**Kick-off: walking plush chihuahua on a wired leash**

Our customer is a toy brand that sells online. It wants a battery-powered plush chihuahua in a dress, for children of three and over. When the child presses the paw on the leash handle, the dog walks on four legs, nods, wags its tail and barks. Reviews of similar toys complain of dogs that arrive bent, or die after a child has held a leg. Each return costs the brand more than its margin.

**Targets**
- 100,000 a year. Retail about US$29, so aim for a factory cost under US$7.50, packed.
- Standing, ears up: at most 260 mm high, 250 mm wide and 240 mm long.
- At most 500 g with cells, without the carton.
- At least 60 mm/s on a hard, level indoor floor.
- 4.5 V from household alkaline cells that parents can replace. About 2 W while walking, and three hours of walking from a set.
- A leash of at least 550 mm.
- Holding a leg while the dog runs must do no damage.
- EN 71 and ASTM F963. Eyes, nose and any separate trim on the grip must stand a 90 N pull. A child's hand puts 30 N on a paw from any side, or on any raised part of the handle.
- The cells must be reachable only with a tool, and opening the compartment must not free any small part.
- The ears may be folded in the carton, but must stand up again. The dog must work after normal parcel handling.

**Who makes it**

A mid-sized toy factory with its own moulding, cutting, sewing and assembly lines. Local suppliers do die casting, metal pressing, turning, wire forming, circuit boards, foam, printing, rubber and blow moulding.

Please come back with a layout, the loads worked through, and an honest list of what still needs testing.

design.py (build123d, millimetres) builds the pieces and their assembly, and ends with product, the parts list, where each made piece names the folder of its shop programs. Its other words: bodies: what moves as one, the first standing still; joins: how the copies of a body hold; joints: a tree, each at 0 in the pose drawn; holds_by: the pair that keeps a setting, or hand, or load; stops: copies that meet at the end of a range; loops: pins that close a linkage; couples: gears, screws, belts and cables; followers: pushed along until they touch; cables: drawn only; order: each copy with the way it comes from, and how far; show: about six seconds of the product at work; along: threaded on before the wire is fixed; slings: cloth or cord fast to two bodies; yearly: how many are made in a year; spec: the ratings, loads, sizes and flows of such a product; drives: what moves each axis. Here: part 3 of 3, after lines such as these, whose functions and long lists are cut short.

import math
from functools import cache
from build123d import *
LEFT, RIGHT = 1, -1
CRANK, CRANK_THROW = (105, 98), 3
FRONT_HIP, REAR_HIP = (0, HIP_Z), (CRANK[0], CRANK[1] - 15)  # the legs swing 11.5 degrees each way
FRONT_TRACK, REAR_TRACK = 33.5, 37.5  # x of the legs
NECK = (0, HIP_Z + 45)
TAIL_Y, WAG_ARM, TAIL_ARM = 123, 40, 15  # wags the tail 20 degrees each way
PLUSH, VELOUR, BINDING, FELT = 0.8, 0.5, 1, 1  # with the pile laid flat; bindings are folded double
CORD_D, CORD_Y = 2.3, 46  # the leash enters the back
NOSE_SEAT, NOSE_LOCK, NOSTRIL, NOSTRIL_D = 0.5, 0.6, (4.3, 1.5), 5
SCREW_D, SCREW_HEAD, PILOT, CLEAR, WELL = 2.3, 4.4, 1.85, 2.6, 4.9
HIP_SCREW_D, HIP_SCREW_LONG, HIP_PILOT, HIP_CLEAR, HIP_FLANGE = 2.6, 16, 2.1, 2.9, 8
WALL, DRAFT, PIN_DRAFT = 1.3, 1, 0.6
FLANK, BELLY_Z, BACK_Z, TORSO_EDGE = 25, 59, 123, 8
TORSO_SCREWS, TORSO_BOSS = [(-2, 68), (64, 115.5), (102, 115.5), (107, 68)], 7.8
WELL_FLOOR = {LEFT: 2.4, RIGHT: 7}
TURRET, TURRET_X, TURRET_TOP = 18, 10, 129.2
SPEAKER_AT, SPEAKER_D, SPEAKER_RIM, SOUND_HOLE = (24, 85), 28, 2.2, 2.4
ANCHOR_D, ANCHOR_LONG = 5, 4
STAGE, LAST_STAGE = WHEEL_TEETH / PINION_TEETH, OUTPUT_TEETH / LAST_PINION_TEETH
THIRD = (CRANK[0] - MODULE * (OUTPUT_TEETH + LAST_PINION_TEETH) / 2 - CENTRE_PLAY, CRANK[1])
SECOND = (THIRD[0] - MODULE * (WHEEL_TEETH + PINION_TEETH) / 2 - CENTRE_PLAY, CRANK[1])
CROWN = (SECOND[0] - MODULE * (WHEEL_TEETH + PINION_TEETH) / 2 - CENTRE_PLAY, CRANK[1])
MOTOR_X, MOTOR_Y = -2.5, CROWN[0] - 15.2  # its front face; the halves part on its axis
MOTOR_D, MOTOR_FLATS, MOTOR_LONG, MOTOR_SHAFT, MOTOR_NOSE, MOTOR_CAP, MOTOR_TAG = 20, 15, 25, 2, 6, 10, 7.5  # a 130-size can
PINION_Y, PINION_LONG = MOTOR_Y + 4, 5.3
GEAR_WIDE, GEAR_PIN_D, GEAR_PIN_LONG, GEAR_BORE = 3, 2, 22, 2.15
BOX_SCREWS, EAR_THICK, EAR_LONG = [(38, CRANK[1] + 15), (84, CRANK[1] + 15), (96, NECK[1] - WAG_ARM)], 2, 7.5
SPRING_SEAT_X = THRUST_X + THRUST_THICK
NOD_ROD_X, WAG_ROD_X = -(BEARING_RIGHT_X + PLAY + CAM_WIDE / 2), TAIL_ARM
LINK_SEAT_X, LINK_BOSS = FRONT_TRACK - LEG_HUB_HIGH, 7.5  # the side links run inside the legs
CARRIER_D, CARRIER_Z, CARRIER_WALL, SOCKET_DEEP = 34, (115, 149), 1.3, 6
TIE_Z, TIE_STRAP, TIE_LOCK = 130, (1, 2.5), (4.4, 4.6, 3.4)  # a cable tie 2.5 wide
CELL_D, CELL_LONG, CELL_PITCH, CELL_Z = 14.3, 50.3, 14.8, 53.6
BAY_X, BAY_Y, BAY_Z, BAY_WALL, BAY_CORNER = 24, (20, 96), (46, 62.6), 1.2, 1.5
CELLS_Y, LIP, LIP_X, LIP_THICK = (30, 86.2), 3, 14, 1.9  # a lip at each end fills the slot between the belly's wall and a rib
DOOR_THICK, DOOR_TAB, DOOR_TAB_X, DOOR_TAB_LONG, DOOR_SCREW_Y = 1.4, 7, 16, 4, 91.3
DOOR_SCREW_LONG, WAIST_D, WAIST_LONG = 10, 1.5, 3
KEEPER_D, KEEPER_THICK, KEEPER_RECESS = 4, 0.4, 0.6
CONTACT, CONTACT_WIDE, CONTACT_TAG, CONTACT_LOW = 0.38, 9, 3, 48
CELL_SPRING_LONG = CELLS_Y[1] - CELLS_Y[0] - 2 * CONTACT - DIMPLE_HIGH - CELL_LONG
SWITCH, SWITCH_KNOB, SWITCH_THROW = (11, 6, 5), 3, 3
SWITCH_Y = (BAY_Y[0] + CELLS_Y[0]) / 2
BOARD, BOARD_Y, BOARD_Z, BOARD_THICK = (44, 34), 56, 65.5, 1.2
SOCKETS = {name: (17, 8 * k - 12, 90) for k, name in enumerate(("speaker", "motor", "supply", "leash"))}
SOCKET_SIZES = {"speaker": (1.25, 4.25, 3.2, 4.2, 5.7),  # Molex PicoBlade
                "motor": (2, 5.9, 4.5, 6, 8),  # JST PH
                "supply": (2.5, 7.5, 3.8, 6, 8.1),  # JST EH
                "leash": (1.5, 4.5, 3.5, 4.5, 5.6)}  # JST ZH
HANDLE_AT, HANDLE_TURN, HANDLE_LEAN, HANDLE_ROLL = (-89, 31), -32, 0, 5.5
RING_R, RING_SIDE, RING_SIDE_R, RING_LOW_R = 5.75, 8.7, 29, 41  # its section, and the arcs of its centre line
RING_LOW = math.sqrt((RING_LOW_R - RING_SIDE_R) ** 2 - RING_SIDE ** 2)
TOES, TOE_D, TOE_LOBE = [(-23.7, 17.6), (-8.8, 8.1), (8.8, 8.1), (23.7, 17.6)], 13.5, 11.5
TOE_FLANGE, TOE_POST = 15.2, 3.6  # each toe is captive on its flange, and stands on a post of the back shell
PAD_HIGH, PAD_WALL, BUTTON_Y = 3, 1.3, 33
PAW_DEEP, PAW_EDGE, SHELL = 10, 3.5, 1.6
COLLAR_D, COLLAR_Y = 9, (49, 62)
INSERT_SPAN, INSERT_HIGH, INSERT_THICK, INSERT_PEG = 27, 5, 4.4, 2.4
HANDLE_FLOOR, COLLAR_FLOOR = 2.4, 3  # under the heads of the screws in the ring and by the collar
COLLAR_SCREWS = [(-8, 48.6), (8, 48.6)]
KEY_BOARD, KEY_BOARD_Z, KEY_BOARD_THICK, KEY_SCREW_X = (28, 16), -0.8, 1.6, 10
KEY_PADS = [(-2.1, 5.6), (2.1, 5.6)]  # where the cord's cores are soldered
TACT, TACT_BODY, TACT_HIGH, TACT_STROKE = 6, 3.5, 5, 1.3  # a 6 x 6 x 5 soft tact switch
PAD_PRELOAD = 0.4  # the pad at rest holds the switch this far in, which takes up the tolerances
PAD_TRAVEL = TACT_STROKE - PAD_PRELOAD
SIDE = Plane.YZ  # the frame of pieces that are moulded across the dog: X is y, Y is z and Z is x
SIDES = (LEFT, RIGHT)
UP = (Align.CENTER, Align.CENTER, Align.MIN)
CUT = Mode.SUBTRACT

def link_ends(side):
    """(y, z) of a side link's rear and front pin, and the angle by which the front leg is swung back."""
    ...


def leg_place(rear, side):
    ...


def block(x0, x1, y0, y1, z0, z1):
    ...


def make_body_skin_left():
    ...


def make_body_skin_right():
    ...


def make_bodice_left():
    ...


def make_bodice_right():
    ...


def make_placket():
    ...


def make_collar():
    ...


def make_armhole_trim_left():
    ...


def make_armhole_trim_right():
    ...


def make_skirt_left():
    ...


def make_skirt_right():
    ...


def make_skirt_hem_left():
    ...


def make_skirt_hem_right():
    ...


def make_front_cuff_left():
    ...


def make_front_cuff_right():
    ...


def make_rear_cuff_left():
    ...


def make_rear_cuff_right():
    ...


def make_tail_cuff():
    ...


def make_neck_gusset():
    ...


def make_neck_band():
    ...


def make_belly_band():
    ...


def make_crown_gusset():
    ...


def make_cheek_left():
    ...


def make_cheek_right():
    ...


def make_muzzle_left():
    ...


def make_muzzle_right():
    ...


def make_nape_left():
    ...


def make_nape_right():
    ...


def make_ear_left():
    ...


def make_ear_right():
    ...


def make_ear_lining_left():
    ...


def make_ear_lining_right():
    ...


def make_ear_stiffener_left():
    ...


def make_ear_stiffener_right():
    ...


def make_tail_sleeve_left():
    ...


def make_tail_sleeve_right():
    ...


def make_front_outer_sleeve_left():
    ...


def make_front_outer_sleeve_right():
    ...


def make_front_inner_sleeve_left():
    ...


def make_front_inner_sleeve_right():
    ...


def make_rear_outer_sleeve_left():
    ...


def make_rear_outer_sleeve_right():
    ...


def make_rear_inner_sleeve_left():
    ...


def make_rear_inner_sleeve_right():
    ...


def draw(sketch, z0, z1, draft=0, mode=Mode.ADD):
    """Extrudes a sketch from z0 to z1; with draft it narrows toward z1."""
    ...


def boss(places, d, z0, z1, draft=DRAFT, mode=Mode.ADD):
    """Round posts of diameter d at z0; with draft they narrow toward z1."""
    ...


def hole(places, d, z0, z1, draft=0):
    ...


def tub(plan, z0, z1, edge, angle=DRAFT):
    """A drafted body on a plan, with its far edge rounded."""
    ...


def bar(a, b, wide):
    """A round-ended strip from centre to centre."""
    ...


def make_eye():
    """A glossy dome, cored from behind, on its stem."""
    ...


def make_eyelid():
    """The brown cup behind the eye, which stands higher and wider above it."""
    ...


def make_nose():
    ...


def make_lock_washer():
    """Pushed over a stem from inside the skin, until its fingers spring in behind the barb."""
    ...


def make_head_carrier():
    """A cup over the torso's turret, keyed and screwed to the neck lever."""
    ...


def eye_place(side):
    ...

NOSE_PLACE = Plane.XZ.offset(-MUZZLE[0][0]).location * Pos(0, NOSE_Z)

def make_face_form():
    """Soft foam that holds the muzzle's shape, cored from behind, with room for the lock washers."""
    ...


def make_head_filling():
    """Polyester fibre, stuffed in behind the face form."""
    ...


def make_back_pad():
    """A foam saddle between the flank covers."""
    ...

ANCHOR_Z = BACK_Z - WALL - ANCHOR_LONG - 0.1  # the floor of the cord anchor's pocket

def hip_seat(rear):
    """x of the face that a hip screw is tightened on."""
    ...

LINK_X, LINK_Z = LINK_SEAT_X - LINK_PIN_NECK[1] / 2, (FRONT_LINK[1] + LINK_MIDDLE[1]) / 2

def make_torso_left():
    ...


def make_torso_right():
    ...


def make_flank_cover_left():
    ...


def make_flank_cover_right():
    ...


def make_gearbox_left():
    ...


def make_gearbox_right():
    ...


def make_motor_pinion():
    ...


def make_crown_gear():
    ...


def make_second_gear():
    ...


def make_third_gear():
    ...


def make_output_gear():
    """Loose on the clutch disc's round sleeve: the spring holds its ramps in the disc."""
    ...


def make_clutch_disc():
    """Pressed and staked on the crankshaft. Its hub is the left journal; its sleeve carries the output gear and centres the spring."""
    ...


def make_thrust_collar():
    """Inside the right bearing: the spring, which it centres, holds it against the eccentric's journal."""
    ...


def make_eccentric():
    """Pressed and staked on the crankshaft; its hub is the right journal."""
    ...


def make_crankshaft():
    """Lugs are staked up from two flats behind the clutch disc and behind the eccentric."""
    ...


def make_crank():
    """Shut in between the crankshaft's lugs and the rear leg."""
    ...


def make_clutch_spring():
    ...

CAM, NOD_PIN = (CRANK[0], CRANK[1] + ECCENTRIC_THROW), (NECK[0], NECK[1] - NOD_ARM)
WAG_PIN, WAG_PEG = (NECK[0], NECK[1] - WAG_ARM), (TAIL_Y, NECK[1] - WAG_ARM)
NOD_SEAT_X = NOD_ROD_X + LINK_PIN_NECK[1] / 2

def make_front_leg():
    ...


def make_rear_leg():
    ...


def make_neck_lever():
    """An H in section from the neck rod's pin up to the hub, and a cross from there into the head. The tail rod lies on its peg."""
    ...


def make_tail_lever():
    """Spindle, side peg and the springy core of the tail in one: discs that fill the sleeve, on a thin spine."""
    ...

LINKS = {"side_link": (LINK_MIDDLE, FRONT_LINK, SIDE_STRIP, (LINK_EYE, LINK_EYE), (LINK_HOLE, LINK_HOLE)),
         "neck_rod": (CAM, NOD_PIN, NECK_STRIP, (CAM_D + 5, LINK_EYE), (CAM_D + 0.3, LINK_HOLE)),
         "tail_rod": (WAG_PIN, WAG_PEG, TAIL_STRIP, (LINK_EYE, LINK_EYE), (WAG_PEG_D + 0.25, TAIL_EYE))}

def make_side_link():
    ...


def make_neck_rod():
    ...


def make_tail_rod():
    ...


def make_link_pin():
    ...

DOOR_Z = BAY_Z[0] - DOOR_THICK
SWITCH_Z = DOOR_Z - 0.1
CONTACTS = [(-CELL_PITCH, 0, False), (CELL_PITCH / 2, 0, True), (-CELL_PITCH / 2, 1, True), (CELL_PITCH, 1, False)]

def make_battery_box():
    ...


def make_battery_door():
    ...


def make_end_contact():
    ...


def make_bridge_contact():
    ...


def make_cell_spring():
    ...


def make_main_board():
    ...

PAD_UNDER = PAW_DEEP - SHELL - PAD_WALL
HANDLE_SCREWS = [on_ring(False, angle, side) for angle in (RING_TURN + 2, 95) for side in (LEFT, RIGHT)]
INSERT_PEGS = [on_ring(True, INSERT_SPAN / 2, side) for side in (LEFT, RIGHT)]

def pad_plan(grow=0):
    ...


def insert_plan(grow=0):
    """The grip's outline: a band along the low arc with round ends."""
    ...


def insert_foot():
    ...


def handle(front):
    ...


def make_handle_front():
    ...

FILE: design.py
def make_handle_back():
    return handle(False)


def make_paw_button():
    """The large pad: a cap with a captive flange, and a plunger that stands on the switch, whose spring returns it."""
    under, top = PAD_UNDER, PAW_DEEP + PAD_HIGH
    with BuildPart() as pad:
        draw(pad_plan(1.3), under, under + PAD_WALL)
        hole(COLLAR_SCREWS, 2 * SCREW_D + 0.9, under, PAW_DEEP)
        add(tub(pad_plan(), under, top, PAD_HIGH))
        add(tub(pad_plan(-SHELL), under, top - SHELL, PAD_HIGH - SHELL), mode=CUT)
        boss([(0, BUTTON_Y)], 2.4, top - 1, KEY_BOARD_Z + KEY_BOARD_THICK + TACT_HIGH - PAD_PRELOAD)
    return pad.part


def toe_cap(inset):
    top = PAW_DEEP + PAD_HIGH
    with BuildPart() as dome:
        with BuildSketch(Plane.XZ):
            with BuildLine():
                rim = (TOE_D / 2 - inset - 0.1, PAW_DEEP + 0.3 - inset / 2)
                Polyline((0, top - inset), (0, PAD_UNDER), (TOE_D / 2 - inset, PAD_UNDER), rim)
                TangentArc((0, top - inset), rim, tangent=(1, 0))
            make_face()
        revolve(axis=Axis.Z)
    return dome.part


def make_toe_pads():
    """Four domed caps on flanges, joined behind the shell."""
    outside, inside = toe_cap(0), toe_cap(PAD_WALL)
    with BuildPart() as pads:
        for a, b in zip(TOES, TOES[1:]):
            draw(bar(a, b, 4), PAD_UNDER, PAD_UNDER + PAD_WALL)
        boss(TOES, TOE_FLANGE, PAD_UNDER, PAD_UNDER + PAD_WALL, 0)
        with Locations(*TOES):
            add(outside)
            add(inside, mode=CUT)
    return pads.part


def make_grip_insert():
    with BuildPart() as grip:
        draw(insert_plan(), -INSERT_THICK / 2, INSERT_THICK / 2)
        fillet(grip.edges().filter_by(Axis.Z, reverse=True), 1.2)
        for side in SIDES:
            draw(insert_foot(), 0, side * (INSERT_THICK / 2 - 0.2), DRAFT)
        hole(INSERT_PEGS, INSERT_PEG + 0.2, -INSERT_THICK, INSERT_THICK)
    return grip.part


def make_handle_board():
    with BuildPart() as board:
        Box(*KEY_BOARD, KEY_BOARD_THICK, align=UP)
        hole([(-KEY_SCREW_X, 0), (KEY_SCREW_X, 0)], 2.7, 0, KEY_BOARD_THICK)
    return board.part


# ---------------------------------------------------------------- bought parts
def screw(d, long, head, flange=0):
    """A cross-recessed pan-head tapping screw, with or without a flange."""
    high = 0.83 * d
    with BuildPart() as part:
        with BuildSketch(Plane.XZ):
            Polygon((0, -long), (0.11 * d, -long), (d / 2, 0.8 * d - long), (d / 2, 0), (head / 2, 0), (head / 2, 0.58 * high), (0.33 * head, high),
                    (0, high), align=None)
        revolve(axis=Axis.Z)
        if flange:
            Cylinder(flange / 2, 0.7, align=UP)
        with Locations((0, 0, high)), PolarLocations(0, 2, 0, 180):
            Box(0.55 * head, 0.5, high, mode=CUT)
    return part.part


def make_screw():
    return screw(SCREW_D, 8, SCREW_HEAD)


def make_short_screw():
    return screw(SCREW_D, 6, SCREW_HEAD)


def make_hip_screw():
    return screw(HIP_SCREW_D, HIP_SCREW_LONG, 4.9, HIP_FLANGE)


def make_door_screw():
    with BuildPart() as captive:
        add(screw(SCREW_D, DOOR_SCREW_LONG, SCREW_HEAD))
        hole([(0, 0)], SCREW_D + 1, 0, -WAIST_LONG)
        boss([(0, 0)], WAIST_D, 0, -WAIST_LONG, 0)
    return captive.part


def make_keeper():
    with BuildPart() as clip:
        Cylinder(KEEPER_D / 2, KEEPER_THICK, align=UP)
        hole([(0, 0)], WAIST_D, 0, KEEPER_THICK)
        add(block(0, KEEPER_D, -0.43 * WAIST_D, 0.43 * WAIST_D, 0, KEEPER_THICK), mode=CUT)
    return clip.part


def make_neck_tie():
    """Drawn tight and cut off at its lock."""
    inside, (thick, wide), (long, across, high) = CARRIER_D + 2 * PLUSH, TIE_STRAP, TIE_LOCK
    with BuildPart() as tie:
        boss([(0, 0)], inside + 2 * thick, 0, wide, 0)
        add(block(inside / 2, inside / 2 + long, -high / 2, high / 2, (wide - across) / 2, (wide + across) / 2))
        hole([(0, 0)], inside, 0, wide)
    return tie.part


def make_gear_pin():
    with BuildPart() as pin:
        Cylinder(GEAR_PIN_D / 2, GEAR_PIN_LONG, align=UP)
        chamfer(pin.edges().filter_by(GeomType.CIRCLE), GEAR_PIN_D / 10)
    return pin.part


def make_motor():
    with BuildPart() as can:
        boss([(0, 0)], MOTOR_D, 0, -MOTOR_LONG, 0)
        Box(MOTOR_FLATS, MOTOR_D, 2 * MOTOR_LONG, mode=Mode.INTERSECT)
        boss([(0, 0)], MOTOR_NOSE, 0, 1.6, 0)
        boss([(0, 0)], MOTOR_CAP, 0, -MOTOR_LONG - 2, 0)
        with Locations((0, MOTOR_TAG, -MOTOR_LONG - 2), (0, -MOTOR_TAG, -MOTOR_LONG - 2)):
            Box(2, 0.4, 4)
        hole([(0, 0)], MOTOR_SHAFT + 0.06, 2, -MOTOR_LONG)
    return can.part


def make_motor_shaft():
    with BuildPart() as shaft:
        boss([(0, 0)], MOTOR_SHAFT, 9.5, 0.1 - MOTOR_LONG, 0)
    return shaft.part


def make_cell():
    with BuildPart() as cell:
        Cylinder(CELL_D / 2, CELL_LONG - 1.2, align=UP)
        chamfer(cell.edges().filter_by(GeomType.CIRCLE), 0.4)
        Cylinder(2.55, CELL_LONG, align=UP)
    return cell.part


def make_power_switch():
    with BuildPart() as body:
        Box(*SWITCH, align=UP)
        Box(SWITCH_KNOB + SWITCH_THROW + 2, SWITCH_KNOB + 0.1, 2, align=UP, mode=CUT)
        with Locations((0, 0, SWITCH[2])), GridLocations(3, 1, 3, 1):
            Box(0.5, 1.5, 3, align=UP)
    return body.part


def make_switch_slider():
    with BuildPart() as slider:
        add(block(-SWITCH_KNOB / 2 - 1, SWITCH_KNOB / 2 + 1, -SWITCH_KNOB / 2, SWITCH_KNOB / 2, 0.05, 1.95))
        add(block(-SWITCH_KNOB / 2, SWITCH_KNOB / 2, -SWITCH_KNOB / 2, SWITCH_KNOB / 2, -3, 1))
    return slider.part


def make_speaker():
    with BuildPart() as speaker:
        boss([(0, 0)], SPEAKER_D, 0, SPEAKER_RIM, 0)
        boss([(0, 0)], SPEAKER_D / 2, 0, 2 * SPEAKER_RIM, 0)
        hole([(0, 0)], SPEAKER_D - 4, 0, 1, 60)
    return speaker.part


def socket(name):
    """The header with its keyed plug in it."""
    _, long, wide, high, mated = SOCKET_SIZES[name]
    with BuildPart() as header:
        Box(long, wide, high, align=UP)
        Box(long - 0.6, wide - 1.3, mated, align=UP)
    return header.part


def make_speaker_socket():
    return socket("speaker")


def make_motor_socket():
    return socket("motor")


def make_supply_socket():
    return socket("supply")


def make_leash_socket():
    return socket("leash")


def make_cord_anchor():
    with BuildPart() as ferrule:
        Cylinder(ANCHOR_D / 2, ANCHOR_LONG, align=UP)
        hole([(0, 0)], CORD_D + 0.05, 0, ANCHOR_LONG)
    return ferrule.part


def make_tact_switch():
    with BuildPart() as body:
        Box(TACT, TACT, TACT_BODY, align=UP)
        hole([(0, 0)], 3.6, TACT_BODY, TACT_BODY - 2 - PAD_TRAVEL)
    return body.part


def make_tact_plunger():
    with BuildPart() as plunger:
        boss([(0, 0)], 3.5, TACT_BODY - 2, TACT_HIGH - PAD_PRELOAD, 0)
    return plunger.part


# ---------------------------------------------------------------- places
def across(x, at=(0, 0), side=LEFT):
    """On an axis across the dog at (y, z), with the piece's Z toward that side."""
    return SIDE.location * Pos(*at, side * x) * Rot(0 if side == LEFT else 180, 0, 0)


def along_link(name, x, ends=None):
    (start, end, *_), thick = ends or LINKS[name], LINKS[name][2]
    return across(x - thick / 2, start) * Rot(0, 0, math.degrees(math.atan2(end[1] - start[1], end[0] - start[0])))


def end_wall(x, end):
    return Pos(x, CELLS_Y[end], 0) * Rot(0, 0, 180 * end)


def cell_axis(k, skip=0):
    """From the minus end of cell k toward its plus end; the middle cell lies the other way round."""
    end = int(k != 1)
    return Pos((k - 1) * CELL_PITCH, CELLS_Y[end], CELL_Z) * Rot(90 if end else -90, 0, 0) * Pos(0, 0, CONTACT + skip)


def socket_place(name):
    x, y, turn = SOCKETS[name]
    return Pos(x, BOARD_Y + y, BOARD_Z + BOARD_THICK) * Rot(0, 0, turn)


LEGS = [(rear, side) for rear in (False, True) for side in SIDES]
MOTOR_PLACE = Pos(MOTOR_X, MOTOR_Y, CRANK[1]) * Rot(-90, 0, 0)
SWITCH_PLACE = Pos(0, SWITCH_Y, SWITCH_Z)
RING_FOOT = (RING_LOW_R - RING_LOW * math.cos(math.radians(HANDLE_ROLL))) * math.cos(math.radians(HANDLE_LEAN)) + RING_R - 0.03
HANDLE = Pos(*HANDLE_AT, RING_FOOT) * Rot(0, 0, HANDLE_TURN) * Rot(90 - HANDLE_LEAN, 0, 0) * Rot(0, 0, HANDLE_ROLL)
TACT_PLACE = HANDLE * Pos(0, BUTTON_Y, KEY_BOARD_Z + KEY_BOARD_THICK)
LOCK_PLACES = [eye_place(LEFT), eye_place(RIGHT), NOSE_PLACE * Pos(0, 0, -NOSE_LOCK)]

if __name__ == "__main__":
    tapping, short, hip_screw, gear_pin, link_pin = make_screw(), make_short_screw(), make_hip_screw(), make_gear_pin(), make_link_pin()
    front_leg, rear_leg = make_front_leg(), make_rear_leg()
    crank, side_link, anchor = make_crank(), make_side_link(), make_cord_anchor()
    eye, eyelid, lock_washer = make_eye(), make_eyelid(), make_lock_washer()
    cell, cell_spring, end_contact, bridge_contact = make_cell(), make_cell_spring(), make_end_contact(), make_bridge_contact()
    assembly = Compound(children=[
        across(0) * make_torso_right(),  # Torso right-1
        across(0) * make_torso_left(),  # Torso left-1
        *[across(WELL_FLOOR[LEFT], at) * tapping for at in TORSO_SCREWS],  # Screw
        across(TURRET_X, NECK) * tapping,  # Screw-5
        across(0) * make_gearbox_right(),  # Gearbox right-1
        across(0) * make_gearbox_left(),  # Gearbox left-1

        *[across(EAR_THICK - MOTOR_X, at, RIGHT) * tapping for at in BOX_SCREWS],  # Screw
        MOTOR_PLACE * make_motor(),  # Motor-1
        MOTOR_PLACE * make_motor_shaft(),  # Motor shaft-1
        MOTOR_PLACE * Pos(0, 0, PINION_Y - MOTOR_Y) * make_motor_pinion(),  # Motor pinion-1
        *[across(-GEAR_PIN_LONG / 2, at) * gear_pin for at in (CROWN, SECOND, THIRD)],  # Gear pin
        across(0, CROWN) * make_crown_gear(),  # Crown gear-1
        across(0, SECOND) * make_second_gear(),  # Second gear-1
        across(0, THIRD) * make_third_gear(),  # Third gear-1
        across(0, CRANK) * make_output_gear(),  # Output gear-1
        across(0, CRANK) * make_clutch_disc(),  # Clutch disc-1
        across(SPRING_SEAT_X, CRANK) * make_clutch_spring(),  # Clutch spring-1
        across(0, CRANK) * make_thrust_collar(),  # Thrust collar-1
        across(0, CRANK) * make_crankshaft(),  # Crankshaft-1
        across(0, CRANK) * make_eccentric(),  # Eccentric-1
        *[across(0, CRANK, side) * crank for side in SIDES],  # Crank
        *[leg_place(False, side) * across(0) * front_leg for side in SIDES],  # Front leg
        *[leg_place(True, side) * across(0) * rear_leg for side in SIDES],  # Rear leg
        across(0) * make_flank_cover_left(),  # Flank cover left-1
        across(0) * make_flank_cover_right(),  # Flank cover right-1
        *[across(hip_seat(rear), REAR_HIP if rear else FRONT_HIP, side) * hip_screw for rear, side in LEGS],  # Hip screw
        *[along_link("side_link", side * LINK_X, link_ends(side)) * side_link for side in SIDES],  # Side link
        *[across(-LINK_SEAT_X, link_ends(side)[not rear], -side) * link_pin for rear, side in LEGS],  # Link pin
        across(-NOD_SEAT_X, NOD_PIN, RIGHT) * link_pin,  # Link pin-5
        along_link("neck_rod", NOD_ROD_X) * make_neck_rod(),  # Neck rod-1
        along_link("tail_rod", WAG_ROD_X) * make_tail_rod(),  # Tail rod-1
        across(0) * make_neck_lever(),  # Neck lever-1
        Pos(0, NECK[0]) * make_head_carrier(),  # Head carrier-1
        Pos(0, NECK[0], CARRIER_Z[1]) * tapping,  # Screw-9
        Pos(0, NECK[0]) * make_neck_band(),  # Neck band-1
        Pos(0, NECK[0], TIE_Z) * make_neck_tie(),  # Neck tie-1
        across(0, (TAIL_Y, 0)) * make_tail_lever(),  # Tail lever-1
        make_battery_box(),  # Battery box-1
        make_battery_door(),  # Battery door-1
        Pos(0, DOOR_SCREW_Y, DOOR_Z) * Rot(180, 0, 0) * make_door_screw(),  # Door screw-1
        Pos(0, DOOR_SCREW_Y, BAY_Z[0]) * make_keeper(),  # Keeper-1
        *[end_wall(x, end) * end_contact for x, end, bridges in CONTACTS if not bridges],  # End contact
        *[end_wall(x, end) * bridge_contact for x, end, bridges in CONTACTS if bridges],  # Bridge contact
        *[cell_axis(k) * cell_spring for k in range(3)],  # Cell spring
        *[cell_axis(k, CELL_SPRING_LONG) * cell for k in range(3)],  # Cell
        SWITCH_PLACE * make_power_switch(),  # Power switch-1
        SWITCH_PLACE * Pos(SWITCH_THROW / 2, 0) * make_switch_slider(),  # Switch slider-1
        Pos(0, BOARD_Y, BOARD_Z) * make_main_board(),  # Main board-1
        socket_place("speaker") * make_speaker_socket(),  # Speaker socket-1
        socket_place("motor") * make_motor_socket(),  # Motor socket-1
        socket_place("supply") * make_supply_socket(),  # Supply socket-1
        socket_place("leash") * make_leash_socket(),  # Leash socket-1
        across(WALL - FLANK, SPEAKER_AT) * make_speaker(),  # Speaker-1
        Pos(0, CORD_Y, ANCHOR_Z) * anchor,  # Cord anchor-1
        make_back_pad(),  # Back pad-1
        make_belly_band(),  # Belly band-1
        make_body_skin_left(),  # Body skin left-1
        make_body_skin_right(),  # Body skin right-1
        leg_place(False, LEFT) * make_front_outer_sleeve_left(),  # Front outer sleeve left-1
        leg_place(False, RIGHT) * make_front_outer_sleeve_right(),  # Front outer sleeve right-1
        leg_place(False, LEFT) * make_front_inner_sleeve_left(),  # Front inner sleeve left-1
        leg_place(False, RIGHT) * make_front_inner_sleeve_right(),  # Front inner sleeve right-1
        leg_place(True, LEFT) * make_rear_outer_sleeve_left(),  # Rear outer sleeve left-1
        leg_place(True, RIGHT) * make_rear_outer_sleeve_right(),  # Rear outer sleeve right-1
        leg_place(True, LEFT) * make_rear_inner_sleeve_left(),  # Rear inner sleeve left-1
        leg_place(True, RIGHT) * make_rear_inner_sleeve_right(),  # Rear inner sleeve right-1
        Pos(0, TAIL_Y) * make_tail_sleeve_left(),  # Tail sleeve left-1
        Pos(0, TAIL_Y) * make_tail_sleeve_right(),  # Tail sleeve right-1
        make_front_cuff_left(),  # Front cuff left-1
        make_front_cuff_right(),  # Front cuff right-1
        make_rear_cuff_left(),  # Rear cuff left-1
        make_rear_cuff_right(),  # Rear cuff right-1
        make_tail_cuff(),  # Tail cuff-1
        make_neck_gusset(),  # Neck gusset-1
        make_bodice_left(),  # Bodice left-1
        make_bodice_right(),  # Bodice right-1
        make_placket(),  # Placket-1
        make_collar(),  # Collar-1
        make_armhole_trim_left(),  # Armhole trim left-1
        make_armhole_trim_right(),  # Armhole trim right-1
        make_skirt_left(),  # Skirt left-1
        make_skirt_right(),  # Skirt right-1
        make_skirt_hem_left(),  # Skirt hem left-1
        make_skirt_hem_right(),  # Skirt hem right-1
        make_face_form(),  # Face form-1
        make_head_filling(),  # Head filling-1
        make_crown_gusset(),  # Crown gusset-1
        make_cheek_left(),  # Cheek left-1
        make_cheek_right(),  # Cheek right-1
        make_muzzle_left(),  # Muzzle left-1
        make_muzzle_right(),  # Muzzle right-1
        make_nape_left(),  # Nape left-1
        make_nape_right(),  # Nape right-1
        make_ear_left(),  # Ear left-1
        make_ear_right(),  # Ear right-1
        make_ear_stiffener_left(),  # Ear stiffener left-1
        make_ear_stiffener_right(),  # Ear stiffener right-1
        make_ear_lining_left(),  # Ear lining left-1
        make_ear_lining_right(),  # Ear lining right-1
        *[eye_place(side) * eye for side in SIDES],  # Eye
        *[eye_place(side) * eyelid for side in SIDES],  # Eyelid
        NOSE_PLACE * Pos(0, 0, NOSE_SEAT) * make_nose(),  # Nose-1
        *[place * lock_washer for place in LOCK_PLACES],  # Lock washer
        HANDLE * make_handle_front(),  # Handle front-1
        HANDLE * make_handle_back(),  # Handle back-1
        HANDLE * make_paw_button(),  # Paw button-1
        HANDLE * make_toe_pads(),  # Toe pads-1
        HANDLE * make_grip_insert(),  # Grip insert-1
        HANDLE * Pos(0, BUTTON_Y, KEY_BOARD_Z) * make_handle_board(),  # Handle board-1
        TACT_PLACE * make_tact_switch(),  # Tact switch-1
        TACT_PLACE * make_tact_plunger(),  # Tact plunger-1
        *[HANDLE * Pos(*at, -HANDLE_FLOOR) * Rot(180, 0, 0) * short for at in HANDLE_SCREWS],  # Short screw
        *[TACT_PLACE * Pos(x, 0) * tapping for x in (-KEY_SCREW_X, KEY_SCREW_X)],  # Screw
        *[HANDLE * Pos(*at, -COLLAR_FLOOR) * Rot(180, 0, 0) * tapping for at in COLLAR_SCREWS],  # Screw
        HANDLE * Pos(0, COLLAR_Y[1] - 3) * Rot(90, 0, 0) * anchor,  # Cord anchor-2
    ])


# ---------------------------------------------------------------- the product
def made(material, finish, *names, **more):
    return {name: {"folder": name.lower().replace(" ", "_"), "material": material, "finish": finish, **more} for name in names}


def both(*names):
    return [f"{name} {side}" for name in names for side in ("left", "right")]


def one(*names):
    return [f"{name}-1" for name in names]


def copies(name, *numbers):
    return [f"{name}-{n}" for n in numbers]


def spot(place, x=0, y=0, z=0):
    return list((place * Pos(x, y, z)).position)


def heading(place, x=0, y=0, z=0):
    return list((place * Pos(x, y, z)).position - place.position)


def hinge(name, on, at, x=0, **more):
    return {"name": name, "type": "hinge", "on": on, "moves": name, "at": [x, *at], "axis": [1, 0, 0], **more}


def put(names, way=None, travel=40, **more):
    return {"put": [names] if isinstance(names, str) else names, **({"from": way, "travel": travel} if way else {}), **more}


def lead(colour, *points, d=1):
    return {"d": d, "finish": f"{colour} plastic", "through": [p if isinstance(p[0], str) else ["torso", list(p)] for p in points]}


X, NX, Y, NY, Z, NZ = [1, 0, 0], [-1, 0, 0], [0, 1, 0], [0, -1, 0], [0, 0, 1], [0, 0, -1]
FACE_OUT, FACE_IN = heading(HANDLE, z=1), heading(HANDLE, z=-1)
LEG_NAMES = ["left front", "right front", "left rear", "right rear"]
CORES = copies("Front leg", 1, 2) + copies("Rear leg", 1, 2)
SLEEVES = [one(f"{end} outer sleeve {side}", f"{end} inner sleeve {side}") for end in ("Front", "Rear") for side in ("left", "right")]
CUFFS = one(*both("Front cuff", "Rear cuff"))
HEADERS = one(*[f"{name.capitalize()} socket" for name in SOCKETS])
SPRUNG = [("Bridge contact-2", "Cell spring-1", NY), ("Bridge contact-1", "Cell spring-2", Y), ("End contact-2", "Cell spring-3", NY)]
TAG_TOP = BAY_Z[1] + CONTACT
MOTOR = {"bought": "130-size brushed DC motor 4.5 V 2 W with knurled 2 mm shaft", "finish": "zinc steel"}
SLIDE_SWITCH = {"bought": "slide switch SS12 6 V 1 A", "finish": "black plastic"}
TACT_SWITCH = {"bought": "soft tact switch 6 x 6 x 5, stroke 1.3, 12 V 50 mA", "finish": "black plastic"}
# The leash, about 620 long, as it hangs from the dog's back to the handle: two turns of a hank, and a tie round them.
HANK = [(-94, 35, 136), (-103, 37, 126), (-111, 39, 114), (-112, 39, 105), (-105, 37, 110), (-99, 34, 122), (-91, 31, 129), (-81, 27, 131),
        (-73, 24, 136), (-69, 22, 144), (-74, 23, 148), (-82, 26, 144)]
TIE = [(-91, 30, 136), (-101, 32, 128), (-110, 33, 118), (-114, 34, 108), (-110, 32, 105), (-104, 30, 114), (-99, 27, 125), (-99, 27, 139),
       (-94, 29, 147), (-83, 44, 145), (-85, 45, 126), (-95, 40, 121), (-92, 26, 131), (-93, 25, 140), (-96, 26, 131), (-97, 28, 116)]
LEASH = [(0, CORD_Y, 131), (-5, CORD_Y, 149), (-24, CORD_Y, 161), (-46, CORD_Y, 165), (-62, 40, 163), (-75, 37, 157), (-85, 36, 147),
         *[(x + 2.5, y + 3, z + 1) for x, y, z in HANK], *HANK, *TIE]


def plug(name, pin):
    """Where a lead leaves its plug."""
    pitch, *_, mated = SOCKET_SIZES[name]
    return spot(socket_place(name), pitch * (pin - 1.5), 0, mated)


def into(name, pin):
    """A lead's last bend, from under the gearbox down into its plug."""
    x, y, z = plug(name, pin)
    return (x - 8, y, z + 3), (x - 3, y, z + 3), (x, y, z)


product = {
    "name": "Walking plush with wired leash",
    "yearly": 100000,
    "pieces": {
        **made("fabric", "#d8b78c fabric", *both("Body skin", "Front outer sleeve", "Front inner sleeve", "Rear outer sleeve", "Rear inner sleeve",
                                        "Tail sleeve", "Cheek", "Nape", "Ear", "Front cuff", "Rear cuff"),
               "Tail cuff", "Neck gusset", "Neck band", "Belly band"),
        **made("fabric", "#e2cca8 fabric", "Crown gusset", *both("Muzzle")),
        **made("fabric", "#f3c2ae fabric", *both("Ear lining")),
        **made("felt", "#d8b78c felt", *both("Ear stiffener")),
        **made("fabric", "#f9b0dc fabric", "Placket", *both("Bodice")),
        **made("fabric", "#f5599a fabric", "Collar", *both("Armhole trim", "Skirt")),
        **made("fabric", "#ea3f80 fabric", *both("Skirt hem")),
        **made("acrylic", "#1a0f0c plastic", "Eye"),
        **made("ABS", "#7a4a2c plastic", "Eyelid"),
        **made("ABS", "black plastic", "Nose"),
        **made("ABS", "#ee2d5c plastic", "Handle front", "Handle back"),
        **made("ABS", "#f8bccb plastic", "Paw button", "Toe pads", "Grip insert"),
        **made("ABS", "#ece6d2 plastic", *both("Torso", "Gearbox"), "Battery box", "Battery door", "Front leg", "Rear leg", "Neck lever", "Head carrier"),
        **made("acetal (POM)", "white plastic", "Motor pinion", "Second gear", "Output gear", "Eccentric", "Thrust collar", "Crank"),
        **made("PA6", "#e8e0c0 plastic", "Crown gear", "Third gear", "Clutch disc", "Lock washer"),
        **made("foam", "white foam", "Back pad", "Face form"),
        **made("PP", "white plastic", "Tail lever", *both("Flank cover")),
        **made("steel DC01", "zinc steel", "Side link", "Neck rod", "Tail rod"),
        **made("steel DC01", "nickel", "End contact", "Bridge contact", set=True),
        **made("brass C260", "brass", "Link pin"),
        **made("steel C45", "zinc steel", "Crankshaft", set=True),
        **made("spring steel", "steel", "Clutch spring"),
        **made("spring steel", "nickel", "Cell spring"),
        **made("FR4", "green", "Main board", "Handle board"),
        "Head filling": {"bought": "polyester fibre filling", "material": "foam", "finish": "white foam", "grams": 15},
        "Neck tie": {"bought": "cable tie 2.5 x 140", "material": "PA6", "finish": "white plastic", "grams": 0.4},
        "Motor": {**MOTOR, "material": "steel", "grams": 16},
        "Motor shaft": {**MOTOR, "material": "steel", "grams": 0.8},
        "Power switch": {**SLIDE_SWITCH, "grams": 0.7},
        "Switch slider": {**SLIDE_SWITCH, "grams": 0.1},
        "Tact switch": {**TACT_SWITCH, "grams": 0.2},
        "Tact plunger": {**TACT_SWITCH, "grams": 0.05},
        "Speaker": {"bought": "speaker 28 mm 8 ohm 0.5 W", "finish": "black plastic", "grams": 4},
        "Speaker socket": {"bought": "Molex PicoBlade 2-pin header with plug, 1 A", "finish": "white plastic", "grams": 0.1},
        "Motor socket": {"bought": "JST PH 2-pin header with plug, 2 A", "finish": "white plastic", "grams": 0.3},
        "Supply socket": {"bought": "JST EH 2-pin header with plug, 3 A", "finish": "white plastic", "grams": 0.4},
        "Leash socket": {"bought": "JST ZH 2-pin header with plug, 1 A", "finish": "white plastic", "grams": 0.15},
        "Cord anchor": {"bought": "crimp ferrule 5 x 4", "material": "brass", "finish": "brass", "grams": 0.5},
        "Cell": {"bought": "CELL AA", "grams": 23},
        "Screw": {"bought": "TAPPING 2.3x8"},
        "Short screw": {"bought": "TAPPING 2.3x6"},
        "Hip screw": {"bought": "flange-head tapping screw 2.6 x 16", "material": "steel", "finish": "zinc steel", "grams": 1.1,
                      "threads": [{"male": True, "d": HIP_SCREW_D, "pitch": -1.17, "from": [0, 0, 0], "to": [0, 0, -HIP_SCREW_LONG]}]},
        "Door screw": {"bought": "captive tapping screw 2.3 x 10 with a waisted shank", "material": "steel", "finish": "zinc steel", "grams": 0.4,
                       "threads": [{"male": True, "d": SCREW_D, "pitch": -1.035, "from": [0, 0, -WAIST_LONG], "to": [0, 0, -DOOR_SCREW_LONG]}]},
        "Keeper": {"bought": "DIN6799 1.5"},
        "Gear pin": {"bought": "ISO2338 2x22"},
    },
    "bodies": {
        "torso": one("Torso right", "Torso left"),
        # The output gear is loose on the shaft, and turns with it only until the clutch slips
        "crank": one("Crankshaft", "Output gear", "Clutch disc", "Clutch spring", "Thrust collar", "Eccentric") + copies("Crank", 1, 2),
        "third gear": one("Third gear"), "second gear": one("Second gear"), "crown gear": one("Crown gear"), "motor": one("Motor shaft", "Motor pinion"),
        **{name: [core, *sleeve, f"Link pin-{k + 1}"] for k, (name, core, sleeve) in enumerate(zip(LEG_NAMES, CORES, SLEEVES))},
        "left link": ["Side link-1"], "right link": ["Side link-2"], "neck rod": one("Neck rod"), "tail rod": one("Tail rod"),
        "neck": one("Neck lever", "Head carrier", "Neck band", "Neck tie", "Face form", "Head filling", "Crown gusset", "Nose",
                    *both("Muzzle", "Cheek", "Nape", "Ear", "Ear stiffener", "Ear lining"))
        + ["Screw-9", "Link pin-5"] + copies("Eye", 1, 2) + copies("Eyelid", 1, 2) + copies("Lock washer", 1, 2, 3),
        "tail": one("Tail lever", *both("Tail sleeve")),
        "power": one("Switch slider"),
        "button": one("Paw button"), "plunger": one("Tact plunger"),
    },
    "joins": [
        ["Motor pinion-1", "Motor shaft-1", "press"],
        *[[hub, "Crankshaft-1", "press"] for hub in ("Clutch disc-1", "Eccentric-1", "Crank-1", "Crank-2")],
        *[["Crankshaft-1", hub, "stake"] for hub in one("Clutch disc", "Eccentric")],
        *[[f"Link pin-{k + 1}", arm, "press"] for k, arm in enumerate(CORES + one("Neck lever"))],
        *[[*sleeve, "sew"] for sleeve in SLEEVES],
        *[[half, core, "glue"] for sleeve, core in zip(SLEEVES, CORES) for half in sleeve],
        *[[cuff, half, "sew"] for cuff, sleeve in zip(CUFFS + ["Tail cuff-1"], SLEEVES + [one(*both("Tail sleeve"))]) for half in sleeve],
        *[[contact, "Battery box-1", "stake"] for contact in copies("End contact", 1, 2) + copies("Bridge contact", 1, 2)],
        *[[spring, contact, "solder"] for contact, spring, _ in SPRUNG],
        ["Power switch-1", "Battery box-1", "glue"], ["Speaker-1", "Torso right-1", "glue"], ["Tact switch-1", "Handle board-1", "solder"],
        *[[name, "Main board-1", "solder"] for name in HEADERS],
        *[[*one(*both(name)), "sew"] for name in ("Body skin", "Tail sleeve", "Bodice", "Skirt", "Nape", "Muzzle")],
        *[[f"{a} {side}-1", f"{b} {side}-1", "sew"] for side in ("left", "right")
          for a, b in (("Bodice", "Body skin"), ("Armhole trim", "Bodice"), ("Skirt", "Bodice"), ("Nape", "Cheek"), ("Muzzle", "Cheek"),
                       ("Skirt hem", "Skirt"), ("Front cuff", "Body skin"), ("Rear cuff", "Body skin"),
                       ("Ear", "Cheek"), ("Ear stiffener", "Ear"), ("Ear lining", "Ear stiffener"))],  # one seam takes all three layers of an ear
        *[[f"{a}-1", f"{b} {side}-1", how] for side in ("left", "right")
          for a, b, how in (("Collar", "Bodice", "sew"), ("Crown gusset", "Cheek", "sew"), ("Nose", "Muzzle", "glue"), ("Back pad", "Torso", "glue"),
                            ("Belly band", "Body skin", "sew"), ("Tail cuff", "Body skin", "sew"), ("Neck gusset", "Body skin", "sew"),
                            ("Neck gusset", "Cheek", "sew"), ("Neck gusset", "Nape", "sew"), ("Neck band", "Cheek", "sew"), ("Neck band", "Nape", "sew"))],
        ["Belly band-1", "Battery box-1", "glue"], ["Neck band-1", "Head carrier-1", "glue"], ["Neck tie-1", "Neck band-1", "tie"],
        ["Placket-1", "Bodice left-1", "sew"],
        ["Lock washer-1", "Eye-1", "snap"], ["Lock washer-2", "Eye-2", "snap"], ["Lock washer-3", "Nose-1", "snap"],
        ["Eyelid-1", "Cheek left-1", "glue"], ["Eyelid-2", "Cheek right-1", "glue"],
    ],
    "joints": [
        hinge("crank", "torso", CRANK),
        hinge("third gear", "torso", THIRD), hinge("second gear", "torso", SECOND), hinge("crown gear", "torso", CROWN),
        {"name": "motor", "type": "hinge", "on": "torso", "moves": "motor", "at": spot(MOTOR_PLACE), "axis": Y},
        # The loops below hold legs, neck and tail to 11.5, 8 and 20 degrees each way.
        *[hinge(name, "crank", (CRANK[0], CRANK[1] + side * CRANK_THROW), side * REAR_TRACK) if rear else hinge(name, "torso", FRONT_HIP, side * FRONT_TRACK)
          for name, (rear, side) in zip(LEG_NAMES, LEGS)],
        *[hinge(f"{name} link", f"{name} rear", link_ends(side)[0], side * LINK_X) for name, side in zip(("left", "right"), SIDES)],
        hinge("neck rod", "crank", CAM, NOD_ROD_X), hinge("neck", "torso", NECK), hinge("tail rod", "neck", WAG_PIN, WAG_ROD_X),
        {"name": "tail", "type": "hinge", "on": "torso", "moves": "tail", "at": [0, TAIL_Y, BACK_Z - 1], "axis": Z},
        {"name": "power", "type": "slide", "on": "torso", "moves": "power", "at": spot(SWITCH_PLACE), "axis": X, "range": [-SWITCH_THROW, 0],
         "holds_by": one("Switch slider", "Power switch")},  # the switch's own detent
        *[{"name": name, "type": "slide", "on": "torso", "moves": name, "at": spot(TACT_PLACE, z=z), "axis": FACE_IN, "range": [0, PAD_TRAVEL]}
          for name, z in (("button", PAW_DEEP - KEY_BOARD_Z - KEY_BOARD_THICK), ("plunger", TACT_BODY))],
    ],
    "followers": [{"joint": "plunger", "between": one("Tact plunger", "Paw button"), "toward": -1}],
    "stops": [{"joint": "button", "at": 0, "between": one("Paw button", "Handle front")},
              {"joint": "plunger", "at": PAD_TRAVEL, "between": one("Tact plunger", "Tact switch")},
              *[{"joint": "power", "at": at, "between": one("Switch slider", "Power switch")} for at in (-SWITCH_THROW, 0)]],
    "loops": [
        *[{"type": "slot", "between": [f"{name} rear", "torso"], "at": [side * REAR_TRACK, *REAR_HIP], "axis": X, "along": Z}
          for name, side in zip(("left", "right"), SIDES)],
        *[{"between": [f"{name} link", f"{name} front"], "at": [side * LINK_X, *link_ends(side)[1]], "axis": X}
          for name, side in zip(("left", "right"), SIDES)],
        {"between": ["neck rod", "neck"], "at": [NOD_ROD_X, *NOD_PIN], "axis": X},
        # The tail's peg slides and cocks in a loose round eye
        {"type": "slot", "between": ["tail", "tail rod"], "at": [WAG_ROD_X, *WAG_PEG], "axis": Z, "along": X},
    ],
    "slings": [[cuff, "torso", body] for cuff, body in zip(CUFFS + one("Tail cuff", "Neck gusset"), LEG_NAMES + ["tail", "neck"])],
    "couples": [
        {"follows": "third gear", "drive": "crank", "ratio": -LAST_STAGE, "between": one("Third gear", "Output gear")},
        {"follows": "second gear", "drive": "third gear", "ratio": -STAGE, "between": one("Second gear", "Third gear")},
        {"follows": "crown gear", "drive": "second gear", "ratio": -STAGE, "between": one("Crown gear", "Second gear")},
        {"follows": "motor", "drive": "crown gear", "ratio": -STAGE, "between": one("Motor pinion", "Crown gear")},
    ],
    # 0.8 mN m at 7200 rpm and 2.7 at stall, through 71.4 to 1 at 60%. The trot, at 70 mm/s, asks 15 mN m on average and 30 at mid stroke.
    # When a leg is held, the clutch clicks over and the motor runs on at 0.55 A at most.
    "drives": [{"joint": "crank", "by": one("Motor", "Motor shaft"), "rated": 0.034, "peak": 0.115, "speed": 600}],
    # One rail: three AA cells, 4.5 V, 0.45 A walking and barking, and 1 A with the motor stalled. Plus runs from the front end contact through the power
    # switch to the supply socket, a guard against reversed cells and a resettable fuse; minus from the rear end contact. The motor hangs on the board's
    # MOSFET (motor socket), the speaker on its own transistor (speaker socket), and the paw button on the chip's trigger input (leash socket).
    # The power switch cuts everything; a second press, or the end of 20 seconds, stops the motor. An anchor is crimped on each end of the leash.
    "cables": [
        lead("#e02a58", (0, CORD_Y, BACK_Z - WALL - ANCHOR_LONG), *LEASH, spot(HANDLE, 0, COLLAR_Y[1] + 3), spot(HANDLE, 0, COLLAR_Y[0]), d=CORD_D),
        *[lead(colour, (x, CORD_Y, BACK_Z - WALL - ANCHOR_LONG), (x, CORD_Y, 115.2), (-4, CORD_Y + 2 * x, 112.3), (-12, 50 + 2 * x, 112.3),
               (-17.5, 56 + 2 * x, 109), (-19.5, 64 + 2 * x, 104), (-19.5, 68 + 2 * x, 88), (-14, 68 + 2 * x, 79), *into("leash", pin))
          for colour, x, pin in (("white", -0.5, 1), ("black", 0.5, 2))],
        *[lead(colour, spot(HANDLE, x / 4, COLLAR_Y[0]), spot(HANDLE, x / 2, 45, 1), spot(TACT_PLACE, x, y + 2.5, 2.4), spot(TACT_PLACE, x, y))
          for colour, (x, y) in zip(("white", "black"), KEY_PADS)],
        lead("red", spot(end_wall(*CONTACTS[0][:2]), 0, 2.5, TAG_TOP), (-14, 31, 66), (-9, 26, 65), (-2, SWITCH_Y, 59),
             spot(SWITCH_PLACE, 0, 0, SWITCH[2] + 3)),
        lead("red", spot(SWITCH_PLACE, 3, 0, SWITCH[2] + 3), (3, SWITCH_Y, 64), (1, 30, 72), (-2, 42, 75), (0, 55, 76.5), *into("supply", 1)),
        lead("black", spot(end_wall(*CONTACTS[3][:2]), 0, 2.5, TAG_TOP), (13, 82, 67), (5, 78, 74), (2, 66, 75), *into("supply", 2)),
        lead("orange", spot(MOTOR_PLACE, 0, -MOTOR_TAG, -MOTOR_LONG - 4), (-4, 22, 103), (-7, 19, 93), (-8, 25, 83), (-4, 44, 81), *into("motor", 2)),
        lead("blue", spot(MOTOR_PLACE, 0, MOTOR_TAG, -MOTOR_LONG - 4), (-3, 23.5, 88.5), (-4, 26, 83), (-1, 43, 80), *into("motor", 1)),
        *[lead("yellow", (WALL + SPEAKER_RIM - FLANK, y, 75), (-16, y + 1, 75), (-6, y + 12, 77), *into("speaker", pin)) for pin, y in ((1, 23), (2, 26))],
    ],
    "order": [
        {"group": "motor", "steps": [put(one("Motor", "Motor shaft")), put("Motor pinion-1", Y, 10)]},
        {"group": "neck linkage", "steps": [put("Neck lever-1"), put("Neck rod-1", NX, 10), put(["Link pin-5", "Eccentric-1"], NX, 12)]},
        {"group": "gearbox", "steps": [  # a jig lines up eccentric and collar, and holds the clutch disc against the spring until the shaft is staked
            put("Gearbox right-1"), put("@neck linkage", NX, 15), put("Thrust collar-1", X, 20), put("Crankshaft-1", X, 60), put("Clutch spring-1", X, 45),
            put(copies("Gear pin", 1, 2, 3), X, 25),
            *[put(name, X) for name in one("Crown gear", "Second gear", "Third gear", "Output gear", "Clutch disc") + ["@motor", "Gearbox left-1"]],
            put(copies("Screw", 6, 7, 8), NX, 20)]},
        *[{"group": name, "steps": [put(name), put(spring, way, 10)]} for name, spring, way in SPRUNG],
        {"group": "battery box", "steps": [
            put("Battery box-1"), put("End contact-1", NZ, 25), *[put("@" + name, NZ, 25) for name, _, _ in SPRUNG],
            put(one("Power switch", "Switch slider"), Z, 25)]},
        {"group": "main board", "steps": [put("Main board-1"), put(HEADERS, Z, 10)]},
        {"group": "door", "steps": [put("Battery door-1"), put("Door screw-1", NZ, 15), put("Keeper-1", NX, 10)]},
        {"group": "head carrier", "steps": [put("Head carrier-1"), put("Neck band-1", NZ, 25), put("Neck tie-1", NZ, 25)]},
        *[{"group": f"{name} legs", "steps": [
            put(f"Side link-{n}"), put([f"Front leg-{n}", f"Rear leg-{n}"], outward, 15), put(copies("Link pin", n, n + 2), inward, 12)]}
          for name, n, outward, inward in (("left", 1, X, NX), ("right", 2, NX, X))],
        {"group": "face", "steps": [
            put("Crown gusset-1"), put("Cheek left-1", X, 20), put("Cheek right-1", NX, 20), put("Muzzle left-1", NY, 30),
            put("Muzzle right-1", [-1, -1, 0], 30),
            *[put(f"{name}-{k + 1}", heading(LOCK_PLACES[k], z=way), 15) for k in (0, 1) for name, way in (("Eyelid", 1), ("Eye", 1), ("Lock washer", -1))],
            put("Nose-1", NY, 15), put("Lock washer-3", Y, 15)]},
        *[{"group": f"{side} ear", "steps": [put(f"Ear {side}-1"), put(f"Ear stiffener {side}-1", NY, 20), put(f"Ear lining {side}-1", NY, 20)]}
          for side in ("left", "right")],
        {"group": "handle board", "steps": [put("Handle board-1"), put(one("Tact switch", "Tact plunger"), FACE_OUT, 10)]},
        {"group": "handle face", "steps": [put("Handle front-1"), put(one("Paw button", "Toe pads"), FACE_IN, 20)]},
        {"group": "handle", "steps": [
            put("Handle back-1"), put("@handle board", FACE_OUT, 20), put(copies("Screw", 10, 11), FACE_OUT, 20),
            put(["Grip insert-1", "Cord anchor-2"], FACE_OUT, 15),
            put("@handle face", FACE_OUT, 20), put(copies("Short screw", 1, 2, 3, 4) + copies("Screw", 12, 13), FACE_IN, 20)]},
        # Every lead is plugged while the torso lies open. The left shell carries nothing that is wired.
        put("Torso right-1"), put("Speaker-1", X, 30), put("@battery box", X, 55), put("@main board", X, 50), put("Cord anchor-1", X, 10),
        put("@gearbox", X, 60), put("Tail lever-1", X, 30), put("Tail rod-1", X, 20), put("Torso left-1", X, 45), put(copies("Screw", 1, 2, 3, 4, 5), X, 35),
        put("Crank-1", X, 25), put("Crank-2", NX, 25), put("@left legs", X, 20), put("@right legs", NX, 20),
        put("Flank cover left-1", X, 25), put("Flank cover right-1", NX, 25), put(copies("Hip screw", 1, 3), X, 20), put(copies("Hip screw", 2, 4), NX, 20),
        *[put(f"{end} {half} sleeve {side}-1", way, 18) for half, ways in (("inner", (NX, X)), ("outer", (X, NX))) for end in ("Front", "Rear")
          for side, way in zip(("left", "right"), ways)],
        put("Tail sleeve left-1", X, 15), put("Tail sleeve right-1", NX, 15), put("Belly band-1", NZ, 15), put("Back pad-1", Z, 30),
        *[put(name, in_place="threaded") for name in CUFFS + one("Tail cuff", *both("Body skin"), "Neck gusset", *both("Bodice", "Armhole trim"))],
        put("Placket-1", [0, -1, -1], 10), put("Collar-1", Z, 30), put("Skirt left-1", X, 60), put("Skirt right-1", NX, 60),
        put("Skirt hem left-1", NY, 10), put("Skirt hem right-1", NY, 10),
        put("@head carrier", Z, 45), put("Screw-9", Z, 15), put("Head filling-1", Z, 50), put("Face form-1", NY, 20), put("@face", NY, 60),
        put("Nape left-1", X, 60), put("Nape right-1", NX, 60),
        put("@left ear", [1, 0, 0.5], 20), put("@right ear", [-1, 0, 0.5], 20),
        *[put(name, NZ, 25) for name in copies("Cell", 1, 2, 3)],
        put("@door", path=[[0, DOOR_TAB_LONG + 0.5, -0.8], [0, 0, -8]], turn={"at": [0, CELLS_Y[0] - BAY_WALL, DOOR_Z], "axis": X, "angle": -10}),
        put("@handle", FACE_OUT, 30),  # it hangs on its leash from the moment the torso is shut
    ],
    "show": [{"move": {"button": PAD_TRAVEL}, "seconds": 0.4}, {"move": {"button": 0}, "seconds": 0.4},
             {"move": {"crank": -1800}, "seconds": 5, "steady": True}],
    "spec": {"grams": 380, "volts": 4.5, "watts": 2,
             "loads": [*[{"on": name, "newtons": 90, "way": heading(place, z=1)} for name, place in zip(("Eye-1", "Eye-2", "Nose-1"), LOCK_PLACES)],
                       *[{"on": core, "newtons": 30, "way": X, "at": spot(leg_place(*leg), z=6)} for core, leg in zip(CORES, LEGS)],
                       {"on": "Toe pads-1", "newtons": 30, "way": FACE_IN, "at": spot(HANDLE, *TOES[0], PAW_DEEP + PAD_HIGH)},
                       {"on": "Grip insert-1", "newtons": 90, "way": heading(HANDLE, y=1)}]},
}
